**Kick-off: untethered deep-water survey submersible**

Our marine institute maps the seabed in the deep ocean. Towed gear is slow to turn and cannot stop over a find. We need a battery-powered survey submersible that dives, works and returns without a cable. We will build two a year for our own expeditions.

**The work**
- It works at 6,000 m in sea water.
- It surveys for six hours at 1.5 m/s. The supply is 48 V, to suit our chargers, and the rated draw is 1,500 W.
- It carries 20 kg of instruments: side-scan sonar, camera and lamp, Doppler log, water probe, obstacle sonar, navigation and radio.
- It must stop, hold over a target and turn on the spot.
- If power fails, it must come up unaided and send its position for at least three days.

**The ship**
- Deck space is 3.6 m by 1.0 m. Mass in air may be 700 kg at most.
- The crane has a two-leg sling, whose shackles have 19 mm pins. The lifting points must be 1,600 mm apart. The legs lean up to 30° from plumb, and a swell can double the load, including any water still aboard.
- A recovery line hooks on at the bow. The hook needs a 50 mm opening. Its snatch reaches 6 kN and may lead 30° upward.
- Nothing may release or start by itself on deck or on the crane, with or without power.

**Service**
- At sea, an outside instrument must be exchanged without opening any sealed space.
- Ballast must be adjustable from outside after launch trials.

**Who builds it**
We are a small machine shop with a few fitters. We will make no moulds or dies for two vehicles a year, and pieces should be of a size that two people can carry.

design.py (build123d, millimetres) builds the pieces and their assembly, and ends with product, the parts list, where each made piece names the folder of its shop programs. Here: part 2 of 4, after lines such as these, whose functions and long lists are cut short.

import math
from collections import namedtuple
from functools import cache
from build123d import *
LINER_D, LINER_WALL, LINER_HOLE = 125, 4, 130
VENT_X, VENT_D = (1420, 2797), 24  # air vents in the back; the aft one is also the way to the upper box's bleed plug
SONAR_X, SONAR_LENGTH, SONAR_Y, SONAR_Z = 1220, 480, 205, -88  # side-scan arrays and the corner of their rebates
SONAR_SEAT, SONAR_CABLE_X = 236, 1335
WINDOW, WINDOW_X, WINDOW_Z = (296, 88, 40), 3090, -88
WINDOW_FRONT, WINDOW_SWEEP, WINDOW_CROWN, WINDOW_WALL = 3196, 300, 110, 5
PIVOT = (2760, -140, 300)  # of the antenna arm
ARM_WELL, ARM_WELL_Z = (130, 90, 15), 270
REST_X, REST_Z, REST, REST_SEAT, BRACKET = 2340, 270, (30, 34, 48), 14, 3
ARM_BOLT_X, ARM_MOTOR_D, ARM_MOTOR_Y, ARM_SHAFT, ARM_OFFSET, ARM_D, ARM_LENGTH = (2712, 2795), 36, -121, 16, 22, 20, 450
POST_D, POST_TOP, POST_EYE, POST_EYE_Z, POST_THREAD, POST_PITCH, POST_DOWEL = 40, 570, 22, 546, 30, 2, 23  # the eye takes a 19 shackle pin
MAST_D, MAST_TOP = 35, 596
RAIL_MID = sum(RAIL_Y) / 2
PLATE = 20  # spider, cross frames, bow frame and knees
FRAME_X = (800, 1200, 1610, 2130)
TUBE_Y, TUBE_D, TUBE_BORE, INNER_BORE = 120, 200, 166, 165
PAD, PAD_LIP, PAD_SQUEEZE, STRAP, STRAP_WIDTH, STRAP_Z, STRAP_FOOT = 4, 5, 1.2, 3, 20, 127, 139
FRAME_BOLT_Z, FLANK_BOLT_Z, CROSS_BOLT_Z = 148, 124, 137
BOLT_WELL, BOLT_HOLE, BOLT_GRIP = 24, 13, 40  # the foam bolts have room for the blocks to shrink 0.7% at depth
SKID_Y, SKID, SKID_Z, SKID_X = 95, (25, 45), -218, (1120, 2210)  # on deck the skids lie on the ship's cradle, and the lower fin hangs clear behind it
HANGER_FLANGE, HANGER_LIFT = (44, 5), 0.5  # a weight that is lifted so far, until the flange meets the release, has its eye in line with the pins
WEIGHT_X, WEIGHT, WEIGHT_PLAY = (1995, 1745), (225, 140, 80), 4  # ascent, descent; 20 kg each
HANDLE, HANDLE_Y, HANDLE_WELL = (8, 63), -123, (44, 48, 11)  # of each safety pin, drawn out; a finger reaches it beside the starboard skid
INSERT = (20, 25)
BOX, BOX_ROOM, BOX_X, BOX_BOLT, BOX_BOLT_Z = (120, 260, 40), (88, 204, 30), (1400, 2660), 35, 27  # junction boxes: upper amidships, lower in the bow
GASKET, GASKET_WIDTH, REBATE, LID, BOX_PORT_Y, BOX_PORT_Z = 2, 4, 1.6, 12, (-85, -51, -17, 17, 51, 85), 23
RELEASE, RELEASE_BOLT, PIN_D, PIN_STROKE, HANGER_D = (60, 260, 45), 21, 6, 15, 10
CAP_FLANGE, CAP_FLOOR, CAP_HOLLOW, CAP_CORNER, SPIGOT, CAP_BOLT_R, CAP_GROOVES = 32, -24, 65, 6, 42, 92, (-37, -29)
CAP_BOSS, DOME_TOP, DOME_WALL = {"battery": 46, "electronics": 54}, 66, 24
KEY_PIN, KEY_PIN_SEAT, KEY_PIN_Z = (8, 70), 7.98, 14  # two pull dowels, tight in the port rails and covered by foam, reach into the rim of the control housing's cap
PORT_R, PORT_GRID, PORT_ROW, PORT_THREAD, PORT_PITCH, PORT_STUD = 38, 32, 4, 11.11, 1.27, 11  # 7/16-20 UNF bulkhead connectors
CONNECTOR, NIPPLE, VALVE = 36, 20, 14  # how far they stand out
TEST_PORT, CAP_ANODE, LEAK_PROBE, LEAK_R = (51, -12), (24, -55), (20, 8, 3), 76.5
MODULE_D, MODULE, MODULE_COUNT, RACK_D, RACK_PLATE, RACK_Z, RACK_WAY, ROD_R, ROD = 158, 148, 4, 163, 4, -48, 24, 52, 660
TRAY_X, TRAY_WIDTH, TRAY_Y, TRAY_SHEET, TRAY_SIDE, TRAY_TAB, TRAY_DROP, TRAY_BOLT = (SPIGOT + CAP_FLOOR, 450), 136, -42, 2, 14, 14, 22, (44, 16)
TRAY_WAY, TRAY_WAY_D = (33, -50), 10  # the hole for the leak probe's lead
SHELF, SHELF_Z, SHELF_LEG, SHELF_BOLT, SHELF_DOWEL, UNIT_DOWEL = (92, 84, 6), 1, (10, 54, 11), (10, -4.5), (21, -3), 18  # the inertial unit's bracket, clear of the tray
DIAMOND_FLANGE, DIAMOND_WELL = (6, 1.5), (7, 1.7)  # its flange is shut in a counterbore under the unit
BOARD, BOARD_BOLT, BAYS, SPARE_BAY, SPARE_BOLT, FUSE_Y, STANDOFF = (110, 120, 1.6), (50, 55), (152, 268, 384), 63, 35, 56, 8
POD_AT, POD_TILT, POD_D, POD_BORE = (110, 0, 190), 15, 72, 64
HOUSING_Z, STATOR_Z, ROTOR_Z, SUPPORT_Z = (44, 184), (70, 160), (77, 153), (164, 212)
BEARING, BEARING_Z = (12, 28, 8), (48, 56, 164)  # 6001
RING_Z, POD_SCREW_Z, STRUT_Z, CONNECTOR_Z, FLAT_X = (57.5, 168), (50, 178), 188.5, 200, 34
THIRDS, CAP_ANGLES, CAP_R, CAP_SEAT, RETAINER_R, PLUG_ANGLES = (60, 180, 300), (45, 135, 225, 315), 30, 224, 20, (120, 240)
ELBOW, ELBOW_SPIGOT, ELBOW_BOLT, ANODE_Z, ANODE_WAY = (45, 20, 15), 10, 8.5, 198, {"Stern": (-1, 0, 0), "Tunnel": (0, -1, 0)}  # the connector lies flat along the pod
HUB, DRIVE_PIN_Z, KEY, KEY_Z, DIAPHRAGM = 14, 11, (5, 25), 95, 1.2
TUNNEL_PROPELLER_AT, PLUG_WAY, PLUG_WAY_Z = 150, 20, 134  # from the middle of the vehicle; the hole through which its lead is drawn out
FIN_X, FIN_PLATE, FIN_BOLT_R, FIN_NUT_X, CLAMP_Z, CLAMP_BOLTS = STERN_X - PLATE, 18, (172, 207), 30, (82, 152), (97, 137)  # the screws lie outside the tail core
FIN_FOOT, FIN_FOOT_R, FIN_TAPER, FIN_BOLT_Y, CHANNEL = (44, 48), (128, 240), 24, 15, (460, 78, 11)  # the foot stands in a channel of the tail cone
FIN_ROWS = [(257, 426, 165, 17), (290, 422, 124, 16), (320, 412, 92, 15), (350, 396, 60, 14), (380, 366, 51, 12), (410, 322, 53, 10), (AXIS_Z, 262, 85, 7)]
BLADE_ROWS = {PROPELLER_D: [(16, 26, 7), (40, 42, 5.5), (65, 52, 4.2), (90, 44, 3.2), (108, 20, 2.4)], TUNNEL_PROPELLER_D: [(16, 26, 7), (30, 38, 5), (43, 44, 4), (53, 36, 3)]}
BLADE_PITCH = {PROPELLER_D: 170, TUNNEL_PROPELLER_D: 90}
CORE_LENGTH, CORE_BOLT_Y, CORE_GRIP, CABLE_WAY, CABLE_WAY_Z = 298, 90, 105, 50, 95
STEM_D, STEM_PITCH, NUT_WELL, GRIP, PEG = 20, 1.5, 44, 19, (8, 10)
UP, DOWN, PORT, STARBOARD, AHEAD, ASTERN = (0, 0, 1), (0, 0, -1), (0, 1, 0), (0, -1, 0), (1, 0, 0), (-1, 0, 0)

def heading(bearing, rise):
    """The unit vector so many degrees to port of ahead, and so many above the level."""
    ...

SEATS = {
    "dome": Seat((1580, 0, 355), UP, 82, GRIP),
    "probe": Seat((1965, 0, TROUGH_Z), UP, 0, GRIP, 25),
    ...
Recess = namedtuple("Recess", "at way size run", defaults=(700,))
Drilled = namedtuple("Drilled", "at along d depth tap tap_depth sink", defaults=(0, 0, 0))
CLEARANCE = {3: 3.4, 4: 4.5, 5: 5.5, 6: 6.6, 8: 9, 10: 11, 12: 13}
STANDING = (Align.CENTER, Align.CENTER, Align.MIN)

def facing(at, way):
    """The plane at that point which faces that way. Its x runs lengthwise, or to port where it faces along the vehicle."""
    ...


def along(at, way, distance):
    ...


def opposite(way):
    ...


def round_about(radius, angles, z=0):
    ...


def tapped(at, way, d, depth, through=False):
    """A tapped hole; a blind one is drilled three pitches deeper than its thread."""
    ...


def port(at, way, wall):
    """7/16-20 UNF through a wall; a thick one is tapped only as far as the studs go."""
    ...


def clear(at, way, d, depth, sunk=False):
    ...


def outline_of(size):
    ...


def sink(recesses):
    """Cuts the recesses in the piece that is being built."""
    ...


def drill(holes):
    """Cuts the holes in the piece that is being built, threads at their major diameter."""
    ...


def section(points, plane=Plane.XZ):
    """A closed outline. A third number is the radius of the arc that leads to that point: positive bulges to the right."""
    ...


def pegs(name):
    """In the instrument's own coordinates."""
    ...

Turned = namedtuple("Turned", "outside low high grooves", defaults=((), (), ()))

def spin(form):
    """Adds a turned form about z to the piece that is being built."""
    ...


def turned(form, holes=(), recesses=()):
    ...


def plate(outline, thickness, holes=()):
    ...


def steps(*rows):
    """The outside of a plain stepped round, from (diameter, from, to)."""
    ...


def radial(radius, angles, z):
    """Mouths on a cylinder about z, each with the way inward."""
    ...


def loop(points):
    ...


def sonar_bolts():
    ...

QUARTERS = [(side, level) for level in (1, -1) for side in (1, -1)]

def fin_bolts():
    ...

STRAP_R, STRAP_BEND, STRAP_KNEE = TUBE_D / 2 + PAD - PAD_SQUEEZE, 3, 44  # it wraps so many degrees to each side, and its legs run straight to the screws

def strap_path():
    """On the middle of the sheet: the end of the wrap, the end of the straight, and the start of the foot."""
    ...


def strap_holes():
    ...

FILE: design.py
def make_strap():
    """About the housing's axis, x outboard."""
    with BuildPart() as strap:
        with BuildSketch(Plane.XY.offset(-STRAP_WIDTH / 2)):
            with BuildLine():
                CenterArc((0, 0), STRAP_R + STRAP / 2, -STRAP_KNEE, 2 * STRAP_KNEE)
                for side in (1, -1):
                    wrap, straight, foot = (Vector(p.X, side * p.Y) for p in strap_path())
                    Line(wrap, straight)
                    RadiusArc(straight, foot, side * (STRAP_BEND + STRAP / 2))
                    Line(foot, (foot.X, side * STRAP_FOOT))
            trace(line_width=STRAP)
        extrude(amount=STRAP_WIDTH)
        drill(strap_holes())
    return strap.part


PAD_D, PAD_HALF = TUBE_D + 2 * (PAD + PAD_LIP), STRAP_WIDTH / 2 + PAD_LIP
SADDLE_PAD = Turned(steps((PAD_D, -PAD_HALF, PAD_HALF)), steps((TUBE_D, -PAD_HALF, PAD_HALF)), grooves=[(-STRAP_WIDTH / 2, STRAP_WIDTH / 2, TUBE_D + 2 * PAD)])


def make_pad():
    """Soft, 40 Shore A. Its lips keep the housing from sliding in the cross frame."""
    return turned(SADDLE_PAD)


SKID_MITRE = 45


def skid_holes():
    return [clear((x - SKID_X[0], 0, -SKID[1] / 2), UP, 8, SKID[1], True) for x in FRAME_X[1:]]


def make_skid():
    length, h = SKID_X[1] - SKID_X[0], SKID[1] / 2
    with BuildPart() as skid:
        extrude(section([(0, h), (2 * h, -h), (length - 2 * h, -h), (length, h)]), SKID[0] / 2, both=True)
        drill(skid_holes())
    return skid.part


INSERT_FORM = Turned([(INSERT[0] / 2 - 0.8, 0), (INSERT[0] / 2, 0.8), (INSERT[0] / 2, INSERT[1])], grooves=[(z, z + 3, 17) for z in (5, 12)])


def insert_holes():
    return [tapped((0, 0, INSERT[1]), DOWN, 8, INSERT[1], True)]


def make_cheek_insert():
    return turned(INSERT_FORM, insert_holes())


# ======================================================================= pressure housings
# They are of hard-anodised 7075-T6, which yields at 460 MPa. At 600 bar the tubes see a hoop stress of 386 MPa (334 von Mises), and the caps 360 at the most,
# in their coves and at their ports, so all bear a test at 750 bar; a tube would collapse at 990 bar and buckle at 1290.

SIXTHS, JACK_ANGLES, BOND_TURN, RAW_TUBE = range(30, 390, 60), (120, 300), -30, (206, 155)
FACE_DISH = 0.15  # the tube's faces fall so much toward the bore: a cap that dishes under its load then bears on their whole width


def tube_form(length, past=0):
    """past: how far each half of the bore is cut beyond the middle."""
    r, bore = TUBE_D / 2, TUBE_BORE / 2
    mouth = lambda z, way: [(r - 3, z), (bore + 0.8, z + FACE_DISH * way), (bore, z + 3 * way), (bore, z + (SPIGOT + 4) * way), (INNER_BORE / 2, z + (SPIGOT + 6) * way),
                            (INNER_BORE / 2, past * way - length / 2)]  # H8, 15 degree lead-in
    return Turned([(r - 1, -length), (r, 1 - length), (r, -1), (r - 1, 0)], mouth(-length, 1), mouth(0, -1))


def tube_holes(length):
    return [tapped(at, way, 6, 15) for z, way in ((0, DOWN), (-length, UP)) for at in round_about(CAP_BOLT_R, SIXTHS, z)]


def make_tube(length):
    return turned(tube_form(length), tube_holes(length))


SPIGOT_R, BOSS_R = TUBE_BORE / 2 - 0.15, CAP_BOLT_R - 10  # 0.11 of play a side once both faces are anodised, which the tube takes up as it shrinks
CAP_RIM = [(SPIGOT_R - 0.8, -SPIGOT), (SPIGOT_R, 3 - SPIGOT), (SPIGOT_R, 0), (TUBE_D / 2, 0), (TUBE_D / 2, CAP_FLANGE - 1), (TUBE_D / 2 - 1, CAP_FLANGE), (BOSS_R + 4, CAP_FLANGE)]
RING_GROOVES = [(z, z + 4.8, TUBE_BORE - 5.6) for z in CAP_GROOVES]  # 3.53 cord of 90 Shore, squeezed 20%
CAP_MOUTH = [(CAP_HOLLOW + 1, -SPIGOT), (CAP_HOLLOW, 1 - SPIGOT)]
COVE_EDGE, COVE_RADII, COVE_TURN = 83.5, (8, 14, 7), 30  # the relief at the spigot's root: where it leaves the flange, its three radii, and how far the last one turns
DOME_CAP = Turned([*CAP_RIM, (BOSS_R - 1, CAP_FLANGE + 3, -6), (10, DOME_TOP, 110)], [*CAP_MOUTH, (CAP_HOLLOW, CAP_FLOOR), (20, DOME_TOP - DOME_WALL, 80)], grooves=RING_GROOVES)
PORT_CAPS = {kind: Turned([*CAP_RIM, (BOSS_R, CAP_FLANGE + 4, -4), (BOSS_R, boss - 3), (BOSS_R - 3, boss, 3)],
                          [*CAP_MOUTH, (CAP_HOLLOW, CAP_FLOOR - CAP_CORNER), (CAP_HOLLOW - CAP_CORNER, CAP_FLOOR, CAP_CORNER)], grooves=RING_GROOVES) for kind, boss in CAP_BOSS.items()}
# The last port of each cap takes the relief valve, through which the shut housing is also tested under vacuum and vented.
PORTS = {"electronics": [(*at, CAP_BOSS["electronics"]) for at in [*((i * PORT_GRID, PORT_ROW + j * PORT_GRID) for j in (1, 0, -1) for i in (-1, 0, 1)), TEST_PORT]],
         "battery": round_about(PORT_R, (90, 270), CAP_BOSS["battery"])}
ROD_ANGLES, GUARD_BOLT = (0, 120, 240), 32
KEY_PIN_HOLE, UNIT_DOWEL_HOLE, UNIT_DOWEL_LENGTH = KEY_PIN[0] + 0.05, 4.02, 12


def cove():
    """From the spigot to the flange: three arcs that run into each other."""
    (low, main, high), turn = COVE_RADII, math.radians(COVE_TURN)
    knee = (COVE_EDGE - high * math.sin(turn), high * (math.cos(turn) - 1))
    r, z = knee[0] - main * (1 - math.sin(turn)), knee[1] - main * math.cos(turn)
    return [(r + low, z - low), (r, z, -low), (*knee, -main), (COVE_EDGE, 0, -high)]


def cap_anode_holes(kind):
    return [tapped((side * CAP_ANODE[0], CAP_ANODE[1], CAP_BOSS[kind]), DOWN, 5, 9) for side in (1, -1)]


def guard_holes():
    return [tapped((side * GUARD_BOLT, 0, CAP_FLOOR), UP, 3, 7) for side in (1, -1)]


def jack_holes():
    """They take two pencil anodes; with these out, two screws jack the cap off."""
    return [tapped(at, DOWN, 6, 14, True) for at in round_about(CAP_BOLT_R, JACK_ANGLES, CAP_FLANGE)]


def cap_holes(kind=None):
    holes = [clear(at, DOWN, 6, CAP_FLANGE) for at in round_about(CAP_BOLT_R, SIXTHS, CAP_FLANGE)]
    holes += jack_holes() + [clear(at, UP, 6, CAP_FLANGE - 15) for at in round_about(CAP_BOLT_R, JACK_ANGLES)]
    if kind:
        holes += [port(at, DOWN, CAP_BOSS[kind] - CAP_FLOOR) for at in PORTS[kind]] + cap_anode_holes(kind)
    if kind == "battery":
        holes += [tapped(at, UP, 6, 14) for at in round_about(ROD_R, ROD_ANGLES, CAP_FLOOR)] + guard_holes()
    if kind == "electronics":
        x = RAIL_MID - TUBE_Y
        for side in (1, -1):
            holes += [tapped((side * TRAY_BOLT[0], TRAY_Y - TRAY_BOLT[1], -SPIGOT), UP, 4, 10), tapped((side * SHELF_BOLT[0], TRAY_Y + SHELF_BOLT[1], CAP_FLOOR), UP, 4, 12),
                      Drilled((side * SHELF_DOWEL[0], TRAY_Y + SHELF_DOWEL[1], CAP_FLOOR), UP, 4, 7),
                      Drilled((x, side * math.sqrt((TUBE_D / 2) ** 2 - x ** 2), KEY_PIN_Z), (0, -side, 0), KEY_PIN_HOLE, 10)]
    return holes


def make_cap(kind=None):
    """The dome cap, or the port cap of that kind of housing."""
    relief = cove()
    with BuildPart() as cap:
        spin(PORT_CAPS[kind] if kind else DOME_CAP)
        revolve(section([(TUBE_D / 2, relief[0][1]), *relief, (TUBE_D / 2, 0)]), Axis.Z, mode=Mode.SUBTRACT)
        drill(cap_holes(kind))
    return cap.part


BOND_WIDTH, BOND_SHEET = 12, 1


@cache
def bond_outline():
    """About the cap's axis, from an anode on x to the next cap screw."""
    with BuildSketch() as outline:
        SlotArc(CenterArc((0, 0), CAP_BOLT_R, 0, BOND_TURN, mode=Mode.PRIVATE), BOND_WIDTH)
        with Locations(*round_about(CAP_BOLT_R, (0, BOND_TURN))):
            Circle(CLEARANCE[6] / 2, mode=Mode.SUBTRACT)
    return outline.sketch


def make_bond_strap():
    """The anode's stud stands in a bare thread of the cap; strap and cap screw join it to a bare thread of the tube."""
    return plate(bond_outline(), BOND_SHEET)


@cache
def rack_outline():
    with BuildSketch() as outline:
        Circle(RACK_D / 2)
        Circle(RACK_WAY / 2, mode=Mode.SUBTRACT)
    return outline.sketch


def rod_holes():
    return [clear(at, DOWN, 6, RACK_PLATE) for at in round_about(ROD_R, ROD_ANGLES, RACK_PLATE)]


def make_rack_plate():
    return plate(rack_outline(), RACK_PLATE, rod_holes())


def standoff_places():
    return [(x + dx * BOARD_BOLT[0], side * BOARD_BOLT[1]) for x in BAYS for dx, side in QUARTERS]


TRAY_SIDE_X = (TRAY_X[0] + 12, TRAY_X[1] - 12)


@cache
def tray_deck():
    """The flat between the bends."""
    bend = 2 * TRAY_SHEET
    with BuildSketch() as deck:
        with Locations((sum(TRAY_X) / 2, 0)):
            RectangleRounded(TRAY_X[1] - TRAY_X[0] - 2 * bend, TRAY_WIDTH - 2 * bend, 4)
        with Locations(*standoff_places()):
            Circle(2.1, mode=Mode.SUBTRACT)
        with Locations(*((SPARE_BAY, side * y) for y in (SPARE_BOLT, FUSE_Y) for side in (1, -1))):
            Circle(CLEARANCE[4] / 2, mode=Mode.SUBTRACT)
        with Locations(TRAY_WAY):
            Circle(TRAY_WAY_D / 2, mode=Mode.SUBTRACT)
    return deck.sketch


def make_tray():
    """A channel, which hangs on two tabs at each end."""
    t = TRAY_SHEET
    with BuildPart() as tray:
        extrude(tray_deck(), t, dir=DOWN)
        for x, way in zip(TRAY_X, (1, -1)):
            tab = [(x + way * 2 * t, 0), (x, -2 * t, way * 2 * t), (x, -TRAY_DROP), (x + way * t, -TRAY_DROP), (x + way * t, -2 * t), (x + way * 2 * t, -t, -way * t)]
            for y in (TRAY_BOLT[0], -TRAY_BOLT[0]):
                extrude(section(tab, Plane.XZ.offset(-y)), TRAY_TAB / 2, both=True)
                drill([clear((x, y, -TRAY_BOLT[1]), (way, 0, 0), 4, t)])
        for way in (1, -1):
            y = way * TRAY_WIDTH / 2
            side = [(y - way * 2 * t, -t), (y, t, way * 2 * t), (y, TRAY_SIDE), (y - way * t, TRAY_SIDE), (y - way * t, t), (y - way * 2 * t, 0, -way * t)]
            extrude(section(side, Plane.YZ.offset(TRAY_SIDE_X[0])), TRAY_SIDE_X[1] - TRAY_SIDE_X[0], dir=AHEAD)
    return tray.part


SHELF_TOP = SHELF_Z + SHELF[2]


def unit_dowels():
    """From the middle of the inertial unit: the round dowel, then the diamond pin."""
    return [(side * UNIT_DOWEL, side * SPARE_BOLT) for side in (1, -1)]


def bracket_recesses():
    """They leave the leg standing under the shelf. The last takes the diamond pin's flange."""
    over = 20  # each runs out past the block
    x, y = unit_dowels()[1]
    return [Recess((SHELF_LEG[0] + (SHELF[0] + over) / 2, 0, SHELF_Z), DOWN, (SHELF[0] + over, SHELF[1] + 2 * over, 7)),
            *(Recess((SHELF_LEG[0] / 2, side * (SHELF_LEG[1] / 2 + over), SHELF_Z), DOWN, (SHELF_LEG[0] + 2 * over, 2 * over, 7)) for side in (1, -1)),
            Recess((SPARE_BAY + x, y, SHELF_TOP - DIAMOND_WELL[1]), UP, DIAMOND_WELL[0])]


def bracket_holes():
    holes = [clear((SHELF_LEG[0], side * SHELF_BOLT[0], SHELF_BOLT[1]), ASTERN, 4, SHELF_LEG[0]) for side in (1, -1)]
    holes += [clear((SPARE_BAY, side * SPARE_BOLT, SHELF_Z), UP, 4, SHELF[2], True) for side in (1, -1)]
    holes += [Drilled((0, side * SHELF_DOWEL[0], SHELF_DOWEL[1]), AHEAD, UNIT_DOWEL_HOLE, SHELF_LEG[0] + 2, sink=5) for side in (1, -1)]
    return holes + [Drilled((SPARE_BAY + x, y, SHELF_TOP - sunk), DOWN, 4, SHELF[2] + 2) for (x, y), sunk in zip(unit_dowels(), (0, DIAMOND_WELL[1]))]


def make_unit_bracket():
    """In the tray's coordinates. Dowelled to the cap and to the inertial unit, it tilts less than 0.01 degree for each g, and rings above 200 Hz."""
    with BuildPart() as bracket:
        with Locations((0, 0, SHELF_TOP)):
            Box(*SHELF[:2], SHELF[2] + SHELF_LEG[2], align=(Align.MIN, Align.CENTER, Align.MAX))
        sink(bracket_recesses())
        drill(bracket_holes())
    return bracket.part


DISC = 8


@cache
def disc_outline():
    with BuildSketch() as outline:
        Circle(RACK_D / 2)
        with Locations((0, 12)):
            Circle(45, mode=Mode.SUBTRACT)
    return outline.sketch


def disc_holes():
    return [tapped((side * TRAY_BOLT[0], TRAY_Y - TRAY_BOLT[1], DISC), DOWN, 4, DISC, True) for side in (1, -1)]


def make_tray_disc():
    return plate(disc_outline(), DISC, disc_holes())


def make_board():
    with BuildPart() as board:
        Box(*BOARD, align=STANDING)
        with GridLocations(2 * BOARD_BOLT[0], 2 * BOARD_BOLT[1], 2, 2):
            Hole(1.6)
    return board.part


# ======================================================================= junction boxes and ballast releases

LID_WASHER = (4.3, 9, 0.8)
LID_BOLTS = [(side * 54, y) for side in (1, -1) for y in (-112, -68, 0, 68, 112)] + [(0, 114), (0, -114)]
BOX_FLOOR, BOX_WALL = BOX[2] - BOX_ROOM[2], (BOX[0] - BOX_ROOM[0]) / 2


def box_rim(out):
    """The room's outline, so much larger all round."""
    return (BOX_ROOM[0] + 2 * out, BOX_ROOM[1] + 2 * out, 12 + out)


def box_room():
    return [Recess((0, 0, BOX[2] - REBATE), UP, box_rim(GASKET_WIDTH + 1)), Recess((0, 0, BOX_FLOOR), UP, box_rim(0))]


def box_ports():
    return {(end, k): port((end * BOX[0] / 2, y, BOX_PORT_Z), (-end, 0, 0), BOX_WALL) for end in (1, -1) for k, y in enumerate(BOX_PORT_Y)}


def box_holes():
    return ([tapped((*at, BOX[2]), DOWN, 4, 14) for at in LID_BOLTS] + [Drilled((0, y, BOX_FLOOR), DOWN, 2.2, 7) for y in (90, -90)]
            + [tapped((dx * BOX_BOLT, side * BOX[1] / 2, BOX_BOLT_Z), (0, -side, 0), 6, 17) for dx, side in QUARTERS] + list(box_ports().values()))


def make_junction_box():
    with BuildPart() as box:
        Box(*BOX, align=STANDING)
        sink(box_room())
        drill(box_holes())
    return box.part


def lid_outline():
    return outline_of((BOX[0] + 2, BOX[1] - 12, 3))


@cache
def gasket_outline():
    with BuildSketch() as outline:
        RectangleRounded(*box_rim(GASKET_WIDTH + 0.5))
        RectangleRounded(*box_rim(0.5), mode=Mode.SUBTRACT)
    return outline.sketch


def lid_holes():
    return [port((VENT_X[0] - BOX_X[0], 0, LID), DOWN, LID)] + [clear((*at, LID), DOWN, 4, LID) for at in LID_BOLTS]


def make_box_lid():
    """Its bleed hole is the highest point of the room, so no air stays in. The 0.9 l of oil in both boxes shrink by 0.05 l at depth.
    Between its screws it lifts 0.05 at the most, of the gasket's squeeze of 0.4."""
    return plate(lid_outline(), LID, lid_holes())


def make_box_gasket():
    """Lies in the rebate, and is squeezed 20% when the lid is down on the box."""
    return plate(gasket_outline(), GASKET)


# The release's origin is on the latch pin's axis, in the middle of the hanger. Along y: the pin's tip and head, the actuator's case.
# The safety pin lies in the same bore, from starboard, and only one of the two can be in the hanger's eye. On deck the safety pin carries the weight;
# afloat, the latch pushes it out as it shuts, and the actuator's end switch tells the controller that the latch has taken over.
PIN_Y, ACTUATOR_Y, ACTUATOR_D = (-9, 14, 26), (41, 111), 25  # drawn back, the tip is 0.8 clear of the hanger's hole
BACKSTOP_Y, LATCH_CABLE_Y = ACTUATOR_Y[1] + 2.55, 123  # an M5 screw stands behind the case
SAFETY_Y, SAFETY_D, SAFETY_BORE, SAFETY_RING, SAFETY_RING_Y = (PIN_Y[0] - 0.3, -35, -129.5), 11.3, 11.5, (9, 1.5), -45  # tip, shoulder and end, drawn out
SAFETY_FLOOR_Y = SAFETY_Y[1] + PIN_STROKE + 2


def release_bores():
    return [Recess((0, ACTUATOR_Y[0], 0), PORT, ACTUATOR_D), Recess((0, PIN_Y[1], 0), PORT, 12), Recess((0, SAFETY_FLOOR_Y, 0), STARBOARD, SAFETY_BORE)]


def release_slots():
    """One for the safety pin's handle, whose ends stop it; one for the actuator's lead, open to the end of the body."""
    return [Recess((0, HANDLE_Y + PIN_STROKE / 2, 0), DOWN, (HANDLE[0] + 0.2, HANDLE[0] + PIN_STROKE, HANDLE[0] / 2)), Recess((0, LATCH_CABLE_Y + 10, 0), UP, (8.2, 28, 4))]


def release_holes():
    top = RELEASE[2] / 2
    return ([Drilled((0, 0, -top), UP, HANGER_D + 0.4, RELEASE[2] + 1, sink=HANGER_D + 8), Drilled((0, PIN_Y[1], 0), STARBOARD, PIN_D + 0.2, PIN_Y[1] - SAFETY_FLOOR_Y + 1),
             Drilled((0, SAFETY_FLOOR_Y - 3, top), DOWN, 4, top - 3), tapped((0, BACKSTOP_Y, top), DOWN, 5, top - ACTUATOR_D / 2, True)]  # a vent, and the backstop
            + [tapped((dx * RELEASE_BOLT, side * RELEASE[1] / 2, 0), (0, -side, 0), 6, 17) for dx, side in QUARTERS])


def make_release_body():
    with BuildPart() as body:
        Box(*RELEASE)
        sink(release_bores() + release_slots())
        drill(release_holes())
    return body.part


LATCH_PIN = Turned([(PIN_D / 2 - 0.8, PIN_Y[0]), (PIN_D / 2, PIN_Y[0] + 2), (PIN_D / 2, PIN_Y[1]), (5, PIN_Y[1]), (5, PIN_Y[2] - 0.5), (4.5, PIN_Y[2])])
SAFETY_PIN = Turned([(SAFETY_D / 2 - 0.5, SAFETY_Y[2]), (SAFETY_D / 2, SAFETY_Y[2] + 0.5), (SAFETY_D / 2, SAFETY_Y[1] - 0.5), (SAFETY_D / 2 - 0.5, SAFETY_Y[1]),
                     (PIN_D / 2, SAFETY_Y[1]), (PIN_D / 2, SAFETY_Y[0] - 2), (PIN_D / 2 - 0.8, SAFETY_Y[0])], grooves=[(SAFETY_RING_Y - 1, SAFETY_RING_Y + 1, SAFETY_RING[0])])


def latch_pin_holes():
    return [tapped((0, 0, PIN_Y[2]), DOWN, 4, 7.5)]


def make_latch_pin():
    return turned(LATCH_PIN, latch_pin_holes())


def safety_pin_holes():
    return [tapped((0, SAFETY_D / 2, HANDLE_Y), STARBOARD, 5, SAFETY_D, True)]


def make_safety_pin():
    """An O-ring that rubs in the bore keeps it where it is set."""
    return turned(SAFETY_PIN, safety_pin_holes())


HANGER_EYE, HANGER_BOLT = HANGER_FLANGE[1] + RELEASE[2] / 2, 14  # its origin is in the weight's top face
HANGER = Turned([*steps((HANGER_FLANGE[0], 0, HANGER_FLANGE[1]), (HANGER_D, HANGER_FLANGE[1], HANGER_EYE + 9)), (HANGER_D / 2 - 2, HANGER_EYE + 13)])


def hanger_bolts(z):
    return [(side * HANGER_BOLT, 0, z) for side in (1, -1)]


def hanger_holes():
    return [Drilled((0, HANGER_D / 2, HANGER_EYE), STARBOARD, PIN_D + 2 * HANGER_LIFT, HANGER_D + 1)] + [clear(at, DOWN, 6, HANGER_FLANGE[1], True) for at in hanger_bolts(HANGER_FLANGE[1])]


def make_hanger():
    """The flange sets the eye's height, whatever the thickness of the weight, and its two screws set the eye square to the weight."""
    return turned(HANGER, hanger_holes())


def weight_outline():
    return outline_of((*WEIGHT[:2], 20))


def weight_holes():
    return [tapped(at, DOWN, 6, 17) for at in hanger_bolts(WEIGHT[2])]


def make_drop_weight():
    return plate(weight_outline(), WEIGHT[2], weight_holes())


# ======================================================================= thrusters

POD_R, FIT_R, SEAT_R = POD_D / 2, POD_BORE / 2 - 0.07, BEARING[1] / 2 + 0.01  # the spigots have room for the anodising; the outer rings slide in, H7
MOUTH_R, MOUTH, RAMP = 32.75, 9, 3  # the O-rings pass the screw holes unsqueezed, and then go up a 15 degree ramp
COLLAR_R = MOUTH_R - 0.1
CHAMBER_R, CHAMBER_Z = 20, 182  # the oil chamber, where the connector's tails are joined to the motor's leads


def housing_mouth(z, way):
    return [(MOUTH_R + 0.3, z), (MOUTH_R, z + 0.8 * way), (MOUTH_R, z + MOUTH * way), (POD_BORE / 2, z + (MOUTH + RAMP) * way)]


def spigot_collar(z, way):
    return [(COLLAR_R, z), (COLLAR_R, z + MOUTH * way), (FIT_R, z + (MOUTH + RAMP) * way)]


MOTOR_HOUSING = Turned([(POD_R - 0.4, HOUSING_Z[0]), (POD_R, HOUSING_Z[0] + 0.4), (POD_R, HOUSING_Z[1] - 0.4), (POD_R - 0.4, HOUSING_Z[1])],
                       [*housing_mouth(HOUSING_Z[0], 1), (32, 66), (31, 66), (31, STATOR_Z[0])], [*housing_mouth(HOUSING_Z[1], -1), (32, STATOR_Z[0]), (31, STATOR_Z[0])])
OUTPUT_CONE = Turned([(23, 16), (POD_R, 42), (POD_R, HOUSING_Z[0]), *spigot_collar(HOUSING_Z[0], 1), (FIT_R, 63), (FIT_R - 0.5, 64)],
                     [(12.4, 16), (12, 17), (12, 23), (7, 23)], [(14.4, 64), (SEAT_R, 63.6), (SEAT_R, BEARING_Z[0]), (11.5, BEARING_Z[0]), (11.5, 26), (7, 26), (7, 23)],
                     [(RING_Z[0], RING_Z[0] + 2.7, POD_BORE - 3.2)])
MOTOR_SUPPORT = Turned([(FIT_R - 0.5, SUPPORT_Z[0]), (FIT_R, SUPPORT_Z[0] + 1), *spigot_collar(HOUSING_Z[1], -1)[::-1], (POD_R, HOUSING_Z[1]), (POD_R, SUPPORT_Z[1] - 0.4), (POD_R - 0.4, SUPPORT_Z[1])],
                       [(14.4, SUPPORT_Z[0]), (SEAT_R, SUPPORT_Z[0] + 0.4), (SEAT_R, 173), (10, 173), (10, CHAMBER_Z)],
                       [(CHAMBER_R + 0.5, SUPPORT_Z[1]), (CHAMBER_R, SUPPORT_Z[1] - 0.5), (CHAMBER_R, CHAMBER_Z), (10, CHAMBER_Z)], [(RING_Z[1], RING_Z[1] + 2.7, POD_BORE - 3.2)])

# The plunger is drawn charged. It can go 3 outward as the oil warms, and 10 inward, of which the pod's 100 ml take 5 at depth.
# An M5 screw through the cap's vent holds it back while the pod is filled at one oil plug and bled at the other.
CAP_Z, DIAPHRAGM_R = SUPPORT_Z[1], 26.5  # the cap seats on the support; its rebate squeezes the diaphragm's rim by 20%
PLUNGER_R, PLUNGER_Z, FOLD_Z, SPRING_Z, SPRING_R, VENT_R = 16.5, (214, 230), 220, (220, 244), 11.5, 3
POD_CAP = Turned([(POD_R - 0.4, CAP_Z), (POD_R, CAP_Z + 0.4), (POD_R, 218), (9, 250, 34)],
                 [*steps((2 * DIAPHRAGM_R + 1, CAP_Z, CAP_Z + DIAPHRAGM)), (CHAMBER_R + 0.5, CAP_Z + DIAPHRAGM),
                  *steps((2 * CHAMBER_R, CAP_Z + DIAPHRAGM + 0.5, PLUNGER_Z[1] + 3), (2 * SPRING_R, PLUNGER_Z[1] + 3, SPRING_Z[1]), (2 * VENT_R, SPRING_Z[1], 250))])
PLUNGER = Turned([(PLUNGER_R - 1.5, PLUNGER_Z[0]), (PLUNGER_R, PLUNGER_Z[0] + 1.5, 1.5), (PLUNGER_R, PLUNGER_Z[1] - 0.5), (PLUNGER_R - 0.5, PLUNGER_Z[1])],
                 high=[(SPRING_R + 0.5, PLUNGER_Z[1]), (SPRING_R, PLUNGER_Z[1] - 0.5), (SPRING_R, SPRING_Z[0])])
GROUND = [(11.98, -12, 46.8), (12.01, 47.95, 64), (12.01, BEARING_Z[2], 175)]  # diameter, from, to: seal land f7, bearing seats m5
SPINNER_SEAT = -27
SPINNER = Turned([(6.5, -40), (19, -HUB, 70)], [(4.75, -40), (4.75, SPINNER_SEAT), (2.75, SPINNER_SEAT), (2.75, -HUB)])


def shaft_form(stock=0):
    """stock: a side, left for grinding."""
    (land, start, groove), (seat, clip, shoulder), (_, rear, end) = ((d / 2 + stock, *span) for d, *span in GROUND)
    return Turned([(5.5, start), (land, start + land - 5.5), (land, groove), (seat, clip), (seat, shoulder), (8.25, shoulder), (8.25, ROTOR_Z[0]), (7.48, ROTOR_Z[0]),
                   (7.48, rear - 0.5), (7, rear), (seat, rear), (seat, end - seat + 5.5), (5.5, end)], grooves=[(groove, clip, 9)])


def housing_holes():
    return [clear(at, way, 4, 4, True) for z in POD_SCREW_Z for at, way in radial(POD_R, THIRDS, z)]


def make_motor_housing():
    return turned(MOTOR_HOUSING, housing_holes())


def retainer_bolts(z):
    return round_about(RETAINER_R, (0, 120, 240), z)


def cone_holes():
    return [tapped(at, way, 4, 8.5) for at, way in radial(COLLAR_R, THIRDS, POD_SCREW_Z[0])] + [tapped(at, DOWN, 3, 7.5) for at in retainer_bolts(64)]


def make_output_cone():
    return turned(OUTPUT_CONE, cone_holes())


def support_flats(kind):
    """For the connector and for the anode."""
    return [Recess((FLAT_X, 0, CONNECTOR_Z + 20), AHEAD, (60, 66, 7)), Recess(along((0, 0, ANODE_Z), ANODE_WAY[kind], FLAT_X), ANODE_WAY[kind], 22)]


def elbow_holes():
    """Two screws through its flange clock the connector along the pod."""
    return [tapped((FLAT_X, 0, CONNECTOR_Z + side * ELBOW_BOLT), ASTERN, 3, 6) for side in (1, -1)]


def support_holes(kind):
    anode = support_flats(kind)[1]
    return ([tapped(at, way, 4, 8.5) for at, way in radial(COLLAR_R, THIRDS, POD_SCREW_Z[1])] + [tapped(at, DOWN, 3, 9.5) for at in round_about(CAP_R, CAP_ANGLES, SUPPORT_Z[1])]
            + [tapped(at, way, 5, 10) for at, way in radial(POD_R, THIRDS, STRUT_Z) if kind == "Tunnel"] + [tapped(anode.at, opposite(anode.way), 5, 8.5)]
            + [Drilled(at, way, 7, 22, 8, 19) for at, way in radial(POD_R, PLUG_ANGLES, CONNECTOR_Z)]  # M8 x 1, for DIN 906 taper plugs
            + [Drilled((FLAT_X, 0, CONNECTOR_Z), ASTERN, ELBOW_SPIGOT, FLAT_X - CHAMBER_R + 4, sink=ELBOW_SPIGOT + 1), Drilled((19, 0, SUPPORT_Z[0]), UP, 6.5, 26)]  # connector and its wires
            + elbow_holes())


def make_motor_support(kind):
    return turned(MOTOR_SUPPORT, support_holes(kind), support_flats(kind))


def pod_cap_wells():
    return [Recess(at, UP, 12) for at in round_about(CAP_R + 2.8, CAP_ANGLES, CAP_SEAT)]


def pod_cap_holes():
    return [clear(at, DOWN, 3, CAP_SEAT - CAP_Z) for at in round_about(CAP_R, CAP_ANGLES, CAP_SEAT)]


def make_pod_cap():
    return turned(POD_CAP, pod_cap_holes(), pod_cap_wells())


def plunger_holes():
    return [tapped((0, 0, SPRING_Z[0]), DOWN, 5, SPRING_Z[0] - PLUNGER_Z[0], True)]


def make_plunger():
    return turned(PLUNGER, plunger_holes())


SPRING = dict(wire=1.6, outer=22, active_coils=6, free_length=48, fitted_length=SPRING_Z[1] - SPRING_Z[0])  # 27 N: oil 26 kPa above the sea, and 15 at the end of the stroke


def make_oil_spring():
    with BuildPart() as spring:
        Cylinder(SPRING["outer"] / 2, SPRING["fitted_length"], align=STANDING)
        Cylinder(SPRING["outer"] / 2 - SPRING["wire"], SPRING["fitted_length"], align=STANDING, mode=Mode.SUBTRACT)
    return spring.part


def keyseat():
    return Recess((4.5, 0, KEY_Z), AHEAD, (KEY[0], KEY[1], KEY[0] / 2 - 0.01))


def shaft_holes():
    return [tapped((0, 0, -12), UP, 5, 13), Drilled((6, 0, DRIVE_PIN_Z), ASTERN, 4, 13)]


def make_motor_shaft():
    return turned(shaft_form(), shaft_holes(), [keyseat()])


@cache
def retainer_outline():
    with BuildSketch() as outline:
        Circle(25)
        Circle(12, mode=Mode.SUBTRACT)
        with Locations(*retainer_bolts(0)):
            Circle(CLEARANCE[3] / 2, mode=Mode.SUBTRACT)
    return outline.sketch


def make_bearing_retainer():
    return plate(retainer_outline(), 2)


def make_spinner():
    return turned(SPINNER)


def make_propeller(d, hand=1):
    """Three blades of constant pitch; a slot in the hub takes the drive pin."""
    with BuildPart() as blade:
        for radius, chord, thickness in BLADE_ROWS[d]:
            with BuildSketch(Plane.YZ.offset(radius)):
                Ellipse(chord / 2, thickness / 2, rotation=hand * math.degrees(math.atan(BLADE_PITCH[d] / (2 * math.pi * radius))))
        loft()
    with BuildPart() as propeller:
        Cone(19, 23, 2 * HUB)
        with PolarLocations(0, 3, start_angle=-90):
            add(blade.part)
        Hole(6.1)
        with Locations((0, 0, DRIVE_PIN_Z - 2)):
            Box(28, 4.2, 10, align=STANDING, mode=Mode.SUBTRACT)
    return propeller.part


POD_PLANE = Plane(POD_AT, STARBOARD, heading(0, POD_TILT))  # for the upper fin
CLAMP_R, CLAMP_FLANGE, CLAMP_BOLT_R, CLAMP_GAP, BARREL = POD_R + 6, 8, 51, 1.5, (14, 18)


def foil(radius, leading, trailing, thickness):
    turns = [math.pi * k / 10 for k in range(20)]
    return loop([Vector((leading + trailing + (leading - trailing) * math.cos(t)) / 2 - FIN_X, thickness / 2 * math.sin(t) * (0.95 + 0.3 * math.cos(t)), radius) for t in turns])


def clamp_bolts(x):
    return [(x, side * CLAMP_BOLT_R, z) for side in (1, -1) for z in CLAMP_BOLTS]


def make_fin():
    """A swept blade that guards the propeller, with half of the pod's clamp. A 1 kN knock on the pod puts 2 kN on a barrel nut and 18 MPa in the blade,
    which nylon bears"""
    pod, length = (Pos(-FIN_X, 0, 0) * POD_PLANE.location), CLAMP_Z[1] - CLAMP_Z[0]
    under = [(pod * Pos(0, 60, z)).position for z in (CLAMP_Z[0] + 5, 228)]
    with BuildPart() as fin:
        loft([foil(*row) for row in FIN_ROWS])
        extrude(section([(0, FIN_FOOT_R[0]), (0, 260), (-215, 260), *((p.X, p.Z) for p in under), (under[1].X, FIN_FOOT_R[0])]), FIN_PLATE / 2, both=True)
        foot = [(0, FIN_FOOT[1] / 2), (-FIN_FOOT[0], FIN_FOOT[1] / 2), (-FIN_FOOT[0] - FIN_TAPER, FIN_PLATE / 2 - 1)]
        extrude(section(foot + [(x, -y) for x, y in foot[::-1]], Plane.XY.offset(FIN_FOOT_R[0])), FIN_FOOT_R[1] - FIN_FOOT_R[0], dir=UP)
        with Locations(pod * Pos(0, 0, CLAMP_Z[0])):
            Box(FIN_PLATE, 122, length, align=STANDING)
            Cylinder(CLAMP_R, length, 180, rotation=(0, 0, 90), align=None)
        with Locations(pod):
            Cylinder(POD_R, 200, align=STANDING, mode=Mode.SUBTRACT)
            Box(30, POD_D + 0.4, 200, align=(Align.MIN, Align.CENTER, Align.MIN), mode=Mode.SUBTRACT)
        extrude(pod * facing((0, 0, 206), AHEAD).location * outline_of((POD_D + 3, 106, 30)), 30, both=True, mode=Mode.SUBTRACT)
        sink([Recess((pod * Pos(at)).position, STARBOARD, CLEARANCE[5]) for at in clamp_bolts(-20)])
        sink([Recess((-FIN_NUT_X - 12, y, r), AHEAD, CLEARANCE[8]) for y, r in fin_bolts()])
        sink([Recess((-FIN_NUT_X, y - math.copysign(BARREL[1] / 2, y), r), (0, math.copysign(1, y), 0), BARREL[0] + 0.2) for y, r in fin_bolts()])
    return fin.part


def make_pod_clamp():
    length, x = CLAMP_Z[1] - CLAMP_Z[0], FIN_PLATE / 2 + CLAMP_GAP
    with BuildPart() as clamp:
        with Locations((0, 0, CLAMP_Z[0])):
            Cylinder(CLAMP_R, length, align=STANDING)
            with Locations((x, 0, 0)):
                Box(CLAMP_FLANGE, 122, length, align=(Align.MIN, Align.CENTER, Align.MIN))
        split(bisect_by=facing((x, 0, 0), AHEAD))
        Cylinder(POD_R, 200, align=STANDING, mode=Mode.SUBTRACT)
        sink([Recess(at, AHEAD, CLEARANCE[5]) for at in clamp_bolts(0)])
    return clamp.part


def make_strut_ring():
    r = LINER_D / 2 - LINER_WALL - 0.7  # room for the scatter of the pipe's bore
    with BuildPart() as ring:
        for at, way in radial(r - 1, THIRDS, STRUT_Z):
            with BuildSketch(Plane(at, UP, way)):
                Ellipse(23, 6)
            extrude(amount=r - POD_R + 2)
        with Locations((0, 0, STRUT_Z)):
            Cylinder(POD_R + 0.1, 50, mode=Mode.SUBTRACT)
        revolve(section([(r - 2, STRUT_Z - 25), (r, STRUT_Z - 25), (r, STRUT_Z + 25), (r - 2, STRUT_Z + 25)]), Axis.Z)
        sink([Recess(at, opposite(way), CLEARANCE[5]) for at, way in radial(20, THIRDS, STRUT_Z)])
    return ring.part


def liner_holes():
    return [clear(at, way, 5, LINER_WALL) for at, way in radial(LINER_D / 2, THIRDS, STRUT_Z)] + [Drilled((LINER_D / 2, 0, PLUG_WAY_Z), ASTERN, PLUG_WAY, LINER_WALL + 2)]


def make_liner(span):
    """In the coordinates of its thruster."""
    start, end = (z + TUNNEL_PROPELLER_AT for z in span)
    return turned(Turned(steps((LINER_D, start, end)), steps((LINER_D - 2 * LINER_WALL, start, end))), liner_holes())


# ======================================================================= fittings on the skin

RIM_D, SOUNDER_D, RIM_HEIGHT = 77.6, 50, 30
PORT_RIM = Turned([(RIM_D / 2 - 1, 0), (RIM_D / 2, 1), (RIM_D / 2, RIM_HEIGHT - 2), (RIM_D / 2 - 2, RIM_HEIGHT)],
                  high=[(SOUNDER_D / 2 + 1.6, RIM_HEIGHT), (SOUNDER_D / 2 + 0.1, RIM_HEIGHT - 1.5), (SOUNDER_D / 2 + 0.1, 4), (11, 4), (11, 0)])
MAST_FOOT = Turned([(39, 0), (40, 1), (40, 20), (38, 22), (27, 22), (27, 56), (23, 60)], high=[(MAST_D / 2 + 0.7, 60), (MAST_D / 2 + 0.2, 59.5), (MAST_D / 2 + 0.2, 10), *steps((STEM_D + 1, 10, 0))])


def make_port_rim():
    return turned(PORT_RIM)


def make_mast_foot():
    return turned(MAST_FOOT)


def window_body(inset):
    front, half = WINDOW_FRONT - WINDOW_X - inset, WINDOW[1] / 2 + 2
    r, sag = WINDOW_SWEEP - inset, WINDOW_CROWN - math.sqrt(WINDOW_CROWN ** 2 - half ** 2)
    with BuildPart() as body:
        revolve(section([(front - r, -half), (front - sag, -half), (front - sag, half, WINDOW_CROWN), (front - r, half)]), Axis((front - r, 0, 0), UP))
        extrude(facing((0, 0, 0), AHEAD) * outline_of(tuple(v - k * inset for v, k in zip(WINDOW, (2, 2, 1)))), 200, dir=AHEAD, mode=Mode.INTERSECT)
    return body.part


def make_sonar_window():
    with BuildPart() as window:
        add(window_body(0))
        add(window_body(WINDOW_WALL), mode=Mode.SUBTRACT)
        sink([Recess((88, y, -30), DOWN, 6) for y in (30, -30)])  # it floods
    return window.part


# The antenna arm's hub and bracket have their origin on its pivot; z points outboard, x forward and y up as the arm stands.
HUB_R, HUB_WIDTH, HUB_LENGTH, SOCKET_DEPTH, HUB_CABLE, HUB_WAY, ARM_FLAT = 18, 26, 60, 28, 25, 15, 6.5
MOTOR_FACE = ARM_MOTOR_Y - PIVOT[1]  # inboard of the hub's middle
ARM_MOTOR_BOLTS = [(side * 13.5, 0) for side in (1, -1)]


@cache
def hub_outline():
    far, near = ARM_OFFSET + 13, ARM_OFFSET - 13
    with BuildSketch() as outline:
        Circle(HUB_R)
        Polygon((0, -HUB_R), (far, -HUB_R), (far, HUB_LENGTH), (near, HUB_LENGTH), (near, 30), (-HUB_R * math.sqrt(0.5), HUB_R * math.sqrt(0.5)), align=None)
        fillet(outline.vertices().sort_by_distance((near, 30))[0], 8)
    return outline.sketch.moved(Pos(0, 0, -HUB_WIDTH / 2))


def hub_recesses():
    """The tube's socket, and a slot: the aerial's plug is passed down through the hub, and its lead is then swung out sideways."""
    return [Recess((ARM_OFFSET, HUB_LENGTH - SOCKET_DEPTH, 0), PORT, ARM_D + 0.1), Recess((ARM_OFFSET, 0, -HUB_WAY / 2 + 2), DOWN, (7, 2 * HUB_CABLE + 8, 3.4))]


def hub_holes():
    return [Drilled((0, 0, HUB_WIDTH / 2), DOWN, ARM_SHAFT, HUB_WIDTH + 1), Drilled((-HUB_R, 0, 0), AHEAD, 5, HUB_R, 6, HUB_R - 2),
            Drilled((ARM_OFFSET, HUB_LENGTH - SOCKET_DEPTH, 0), STARBOARD, HUB_WAY, HUB_LENGTH - SOCKET_DEPTH + HUB_R + 1)]


def make_arm_hub():
    with BuildPart() as hub:
        extrude(hub_outline(), HUB_WIDTH, dir=UP)
        sink(hub_recesses())
        drill(hub_holes())
    return hub.part


ARM_TUBE = ARM_LENGTH - (HUB_LENGTH - SOCKET_DEPTH)


def make_arm_tube():
    return turned(Turned(steps((ARM_D, 0, ARM_TUBE)), steps((ARM_D - 4, 0, ARM_TUBE))))


BRACKET_X, BRACKET_TOP, BRACKET_FOOT = (ARM_BOLT_X[0] - PIVOT[0] - 14, ARM_BOLT_X[1] - PIVOT[0] + 14), 20, 12


def make_arm_bracket():
    t, floor, face = BRACKET, ARM_WELL_Z - PIVOT[2], -MOTOR_FACE
    with BuildPart() as bracket:
        angle = [(BRACKET_TOP, face), (floor + 2 * t, face), (floor, face + 2 * t, -2 * t), (floor, BRACKET_FOOT), (floor + t, BRACKET_FOOT),
                 (floor + t, face + 2 * t), (floor + 2 * t, face + t, t), (BRACKET_TOP, face + t)]
        extrude(section(angle, Plane.YZ.offset(BRACKET_X[0])), BRACKET_X[1] - BRACKET_X[0], dir=AHEAD)
        drill([clear((x - PIVOT[0], floor + t, 0), STARBOARD, 8, t) for x in ARM_BOLT_X] + [clear((*at, face), UP, 3, t) for at in ARM_MOTOR_BOLTS]
              + [Drilled((0, 0, face), UP, ARM_SHAFT + 1, t + 1)])
    return bracket.part


def make_arm_rest():
    with BuildPart() as rest:
        Box(*REST, align=STANDING)
        fillet(rest.edges().filter_by(Axis.Z), 4)
        sink([Recess((-REST[0], 0, PIVOT[2] + ARM_OFFSET - REST_Z), AHEAD, ARM_D), Recess((0, 0, REST_SEAT), UP, 21), Recess((0, 0, 0), UP, CLEARANCE[8])])
    return rest.part


# ======================================================================= bought parts; all screws are A4 stainless

def rounds(*rows, bore=()):
    return turned(Turned(steps(*rows), steps(*bore)))


def hexagon(across_flats, z=0):
    with BuildSketch(Plane.XY.offset(z)) as sketch:
        RegularPolygon(across_flats / 2, 6, major_radius=False)
    return sketch.sketch


def screw(outside, key, top):
    with BuildPart() as part:
        spin(Turned(outside))
        extrude(hexagon(key, top), 0.65 * key, dir=DOWN, mode=Mode.SUBTRACT)
    return part.part


def shank(d, length, to=0):
    return [(d / 2 - 0.4, -length), (d / 2, 0.4 - length), (d / 2, to)]


HEX_KEY = {3: 2, 4: 2.5, 5: 3, 6: 4, 8: 5, 10: 6}


def make_screw(name):
    standard, size = name.split()
    d, length = (float(v) for v in size.lstrip("M").split("x"))
    if standard == "ISO4762":
        r = {3: 5.5, 4: 7, 5: 8.5, 6: 10, 8: 13, 10: 16}[d] / 2
        return screw([*shank(d, length), (r, 0), (r, 0.9 * d), (r - 0.1 * d, d)], HEX_KEY[d] + 0.5, d)
    if standard == "ISO10642":
        return screw([*shank(d, length, -0.62 * d), (1.12 * d, 0)], HEX_KEY[d], 0)
    if standard == "ISO7380":
        r = {3: 5.7, 4: 7.6, 5: 9.5, 6: 10.5}[d] / 2
        return screw([*shank(d, length), (r, 0), (r, 0.08 * d), (0.4 * d, 0.55 * d, d)], HEX_KEY[d], 0.55 * d)
    if standard == "ISO4026":
        return screw(shank(d, length), d / 2, 0)
    if standard == "TAPPING":
        return screw([(0.3, -length), (d / 2, 2.3 - length), (d / 2, 0), (2.75, 0), (2.75, 1.4), (1.8, 2.4)], 2, 2.4)
    return turned(Turned(shank(d, length)))


def make_foam_bolt(length):
    return screw([*shank(8, length), (9.5, 0), (9.5, 2.4), (7, 2.4), (3.4, 6.8, 8)], 5, 6.8)


STEM_NUT, POST_NUT = 10, 25.6  # their threads' length


def make_nut(d, locking=True):
    across_flats, height = {5: (8, 4.7), 6: (10, 5.2), 8: (13, 6.8), STEM_D: (30, STEM_NUT), POST_THREAD: (46, POST_NUT)}[d]
    with BuildPart() as nut:
        extrude(hexagon(across_flats), height)
        if locking:
            with Locations((0, 0, height)):
                Cone(0.47 * across_flats, 0.4 * across_flats, 0.3 * d, align=STANDING)
        Hole(d / 2)
    return nut.part


STEM_SPRING = 2.5  # as pressed


def make_stem_nut():
    with BuildPart() as nut:
        spin(Turned([(20, 0), (20, 1.2), (14.5, STEM_SPRING)], steps((STEM_D + 0.3, 0, STEM_SPRING))))
        with Locations((0, 0, STEM_SPRING)):
            add(make_nut(STEM_D))
    return nut.part


def make_taper_plug():
    return screw(shank(8, 8), 4, 0)


def make_blanking_plug():
    return screw(steps((PORT_THREAD, -PORT_STUD, 0), (16, 0, 4)), 5, 4)


def make_button_anode():
    return screw([*shank(5, 7.5), (10, 0), (9, 12)], 4, 12)


def make_pencil_anode():
    return screw([*shank(6, 12), (6, 0), (6, 25)], 4, 25)


def make_key_pin():
    d, length = KEY_PIN
    return turned(Turned([(d / 2 - 0.4, 0), (d / 2, 1.5), (d / 2, length)], high=steps((5, length, length - 8))))


def make_handle():
    return turned(Turned([*shank(5, 10), (HANDLE[0] / 2, 0), (HANDLE[0] / 2, HANDLE[1] - 2), (HANDLE[0] / 2 - 2, HANDLE[1], 2)]))


def make_grommet(hole=CABLE_WAY, wall=PLATE, lip=4, rubber=3):
    return rounds((hole + 2 * lip, -rubber, 0), (hole, 0, wall), (hole + 2 * lip, wall, wall + rubber), bore=[(hole - 2 * rubber, -rubber, wall + rubber)])


def make_barrel_nut():
    return turned(Turned(steps((BARREL[0], -BARREL[1] / 2, BARREL[1] / 2))), recesses=[Recess((-8, 0, 0), AHEAD, 8)])


def make_o_ring(bore, cord):
    with BuildPart() as ring:
        Torus((bore + cord) / 2, cord / 2)
    return ring.part


def ring(bore, outside, height):
    return rounds((outside, 0, height), bore=[(bore, 0, height)])


def make_bearing_ring(outer):
    bore, outside, width = BEARING
    return ring(17.5, outside, width) if outer else ring(bore, 17.1, width)


def make_clip():
    with BuildPart() as clip:
        add(ring(9, 18.5, 1.1))
        Box(12, 7.6, 3, align=(Align.MIN, Align.CENTER, Align.CENTER), mode=Mode.SUBTRACT)
    return clip.part


def make_key():
    with BuildPart() as key:
        extrude(facing(*keyseat()[:2]) * outline_of(keyseat().size), KEY[0], dir=AHEAD)
    return key.part


def make_stator():
    low, high = STATOR_Z
    return turned(Turned(steps((POD_BORE - 0.04, low, high - 8), (58, high - 8, high)), steps((42, low, low + 6), (36, low + 6, high - 6), (42, high - 6, high))))


def make_rotor():
    with BuildPart() as rotor:
        spin(Turned(steps((35, *ROTOR_Z)), steps((15, *ROTOR_Z))))
        Box(9.8, KEY[0], 400, align=(Align.MIN, Align.CENTER, Align.CENTER), mode=Mode.SUBTRACT)
    return rotor.part


def make_diaphragm():
    """Its fold rolls between the plunger and the cap's bore."""
    t, face, fold = 0.6, PLUNGER_Z[0], (CHAMBER_R - PLUNGER_R) / 2
    over = lambda r, way: [(PLUNGER_R + fold, FOLD_Z + r, way * r), (PLUNGER_R + fold - way * r, FOLD_Z, way * r)]
    oil_side = [(0, face - t), (PLUNGER_R - 1.5, face - t), (PLUNGER_R + t, face + 1.5, 1.5 + t), (PLUNGER_R + t, FOLD_Z), *over(fold - t, -1), (CHAMBER_R - t, CAP_Z), (DIAPHRAGM_R, CAP_Z)]
    sea_side = [(DIAPHRAGM_R, CAP_Z + 1.5), (CHAMBER_R, CAP_Z + 1.5), (CHAMBER_R, FOLD_Z), *over(fold, 1), (PLUNGER_R, face + 1.5), (PLUNGER_R - 1.5, face, -1.5), (0, face)]
    with BuildPart() as diaphragm:
        revolve(section(oil_side + sea_side), Axis.Z)
    return diaphragm.part


def make_connector(height=CONNECTOR, bore=0):
    """A bulkhead connector with its plug, or another fitting for a 7/16-20 UNF port."""
    with BuildPart() as connector:
        spin(Turned([(PORT_THREAD / 2, -PORT_STUD), (PORT_THREAD / 2, 0), (8, 0), (8, height - 4), (6, height)]))
        extrude(hexagon(19), 6)
        if bore:
            Hole(bore / 2)
    return connector.part


ELBOW_FOOT = POD_R + 1 - FLAT_X  # its flange lifts it clear of the pod


def make_thruster_connector():
    """A low-profile flanged connector with its plug, whose lead leaves along x. An O-ring on its spigot seals the bore."""
    with BuildPart() as connector:
        spin(Turned(shank(ELBOW_SPIGOT - 0.04, PORT_STUD)))
        extrude(outline_of((2 * ELBOW_BOLT + 7, ELBOW[1], 4)), ELBOW_FOOT)
        extrude(facing((-5, 0, ELBOW_FOOT + ELBOW[2] / 2), AHEAD) * outline_of((*ELBOW[1:], 4)), ELBOW[0] + 5, dir=AHEAD)
        sink([Recess((x, 0, z), UP, d) for x in (ELBOW_BOLT, -ELBOW_BOLT) for z, d in ((0, CLEARANCE[3]), (ELBOW_FOOT, 6.2))])
    return connector.part


STEM_LENGTH = 42


def instrument(outside, recesses=(), stem_length=STEM_LENGTH, pegs=()):
    """A unit on a threaded stem, through which its lead leaves."""
    with BuildPart() as unit:
        spin(Turned([(STEM_D / 2, -stem_length), (STEM_D / 2, 0), *outside]))
        sink(recesses)
        for peg in pegs:
            with Locations(peg):
                add(turned(Turned(shank(PEG[0] - 0.04, PEG[1], 1))))
    return unit.part


def make_dome():
    return instrument([(40, 0), (40, 22), (36, 22), (36, 40), (39, 46), (39, 88), (6, 122, 36)])


def make_puck():
    return instrument([(50, 0), (50, 44), (42, 52, 8)])


def make_mast():
    height = MAST_TOP - SEATS["mast"].at[2] - 10
    return instrument([(MAST_D / 2, 0), (MAST_D / 2, height - 10), (MAST_D / 2 - 10, height, 10)], stem_length=STEM_LENGTH + 10)


SOCKET_CAP_D, SOCKET_CAP_Z = 52, (17, 25)


def make_socket():
    return instrument([(40, 0), (40, SOCKET_CAP_Z[1] - 2), (38, SOCKET_CAP_Z[1])], recesses=[Recess((0, 0, SOCKET_CAP_Z[0]), UP, SOCKET_CAP_D)] + [Recess(at, UP, 5) for at in round_about(12, range(0, 360, 60), 9)])


def make_socket_cap():
    low, high = SOCKET_CAP_Z
    return screw([*steps((SOCKET_CAP_D, low + 1, high)), (SOCKET_CAP_D / 2 + 4, high), (SOCKET_CAP_D / 2 + 3, high + 2)], 6, high + 2)


def make_strobe():
    return instrument([(40, 0), (40, 28), (37, 31), (27, 31), (5, 38, 45)], recesses=[Recess(at, UP, 5) for at in round_about(32, range(45, 360, 90), 27)])


def make_flank_switch():
    return instrument([(22, 0), (22, 18), (20, 20)], recesses=[Recess((0, 0, 15), UP, 26)])


def make_doppler_log():
    return instrument([(65, 0), (65, 52), (55, 64)], recesses=[Recess(along(at, way, -3), way, 40) for at in round_about(32, range(45, 360, 90), 60)
                                                               for way in [tuple(Vector(at[0], at[1], 88).normalized())]], pegs=pegs("log"))


def make_lens_unit(name):
    return instrument([(40, 0), (40, 60), (36, 64)], recesses=[Recess((0, 0, 60), UP, 54)], pegs=pegs(name))


PROBE_D, PROBE_AXIS, PROBE_FRONT = 88, 48, 72


def make_probe():
    with BuildPart() as probe:
        add(instrument([(15, 0), (15, 20)], pegs=pegs("probe")))
        extrude(outline_of((70, 36, 12)), 20)
        with Locations(facing((0, 0, PROBE_AXIS), AHEAD)):
            add(turned(Turned([(PROBE_D / 2 - 8, -60), (PROBE_D / 2, -52, 8), (PROBE_D / 2, PROBE_FRONT - 2), (PROBE_D / 2 - 2, PROBE_FRONT)])))
    return probe.part


def make_probe_cell():
    return turned(Turned(steps((18, 0, 14), (60, 14, 80)), high=steps((30, 80, 20))))


def make_sounder():
    return turned(Turned([*steps((20, -24, 0)), (SOUNDER_D / 2, 0), (SOUNDER_D / 2, 23), (4, 26, 110)]))


def make_obstacle_sonar():
    with BuildPart() as sonar:
        add(instrument([(15, 0), (15, 10)], pegs=pegs("sonar")))
        extrude(outline_of((200, 52, 12)), 55)
    return sonar.part


def make_side_scan(side):
    """x from its middle, y and z as in the vehicle."""
    face = [(SONAR_Y, SONAR_Z - 1), (SONAR_Y, -156), (228, -156), (280, -104), (277, SONAR_Z - 1)]
    with BuildPart() as array:
        extrude(section([(side * y, z) for y, z in face], Plane.YZ), SONAR_LENGTH / 2, both=True)
        for x in sonar_bolts():
            head = (x - SONAR_X, side * SONAR_SEAT, -FLANK_BOLT_Z)
            sink([Recess(head, (0, side, 0), BOLT_WELL), Recess(head, (0, -side, 0), BOLT_HOLE)])
    return array.part


def make_aerial():
    with BuildPart() as aerial:
        spin(Turned(steps((ARM_D - 4.1, -30, 0), (ARM_D, 0, 12))))
        with Locations(facing((0, 0, 16), heading(42, 0))):
            Cylinder(9, 84)
    return aerial.part


def make_arm_motor():
    return turned(Turned(steps((ARM_MOTOR_D, -100, 0)), high=steps((ARM_SHAFT + 0.1, 0, -20))), recesses=[Recess((*at, -8), UP, 3) for at in ARM_MOTOR_BOLTS])


def make_arm_motor_shaft():
    with BuildPart() as shaft:
        spin(Turned(steps((ARM_SHAFT - 0.03, -20, MOTOR_FACE + HUB_WIDTH / 2))))  # f7
        with Locations((-ARM_FLAT, 0, 6)):
            Box(4, 12, 40, align=(Align.MAX, Align.CENTER, Align.MIN), mode=Mode.SUBTRACT)
    return shaft.part


def make_actuator():
    return rounds((ACTUATOR_D - 0.1, *ACTUATOR_Y), bore=[(8.1, ACTUATOR_Y[0], ACTUATOR_Y[0] + 25 + PIN_STROKE)])


def make_actuator_rod():
    return rounds((4, PIN_Y[2] - 6, PIN_Y[2]), (8, PIN_Y[2], ACTUATOR_Y[0] + 25))


def make_battery_module():
    return turned(Turned([(MODULE_D / 2 - 3, 0), (MODULE_D / 2, 3), (MODULE_D / 2, MODULE - 3), (MODULE_D / 2 - 3, MODULE)], steps((RACK_WAY, 0, MODULE))),
                  recesses=[Recess(at, UP, 12) for at in round_about(ROD_R, ROD_ANGLES)])


def boxed(base, body, holes, d, deep=700):
    """A unit on a base plate, with its fixing holes."""
    with BuildPart() as unit:
        extrude(outline_of((*base[:2], 2)), base[2])
        extrude(outline_of((*body[:2], 2)), body[2])
        sink([Recess((*at, 0), UP, d, deep) for at in holes])
    return unit.part


def make_battery_guard():
    return boxed((76, 50, 3), (52, 50, 22), [(GUARD_BOLT, 0), (-GUARD_BOLT, 0)], CLEARANCE[3])


def make_computer():
    return boxed(BOARD, (88, 100, 26), [(dx * BOARD_BOLT[0], side * BOARD_BOLT[1]) for dx, side in QUARTERS], 3.2)


def make_bay_unit(body, dowels=()):
    return boxed((52, 86, 10), body, [(0, SPARE_BOLT), (0, -SPARE_BOLT), *dowels], 4, 8)
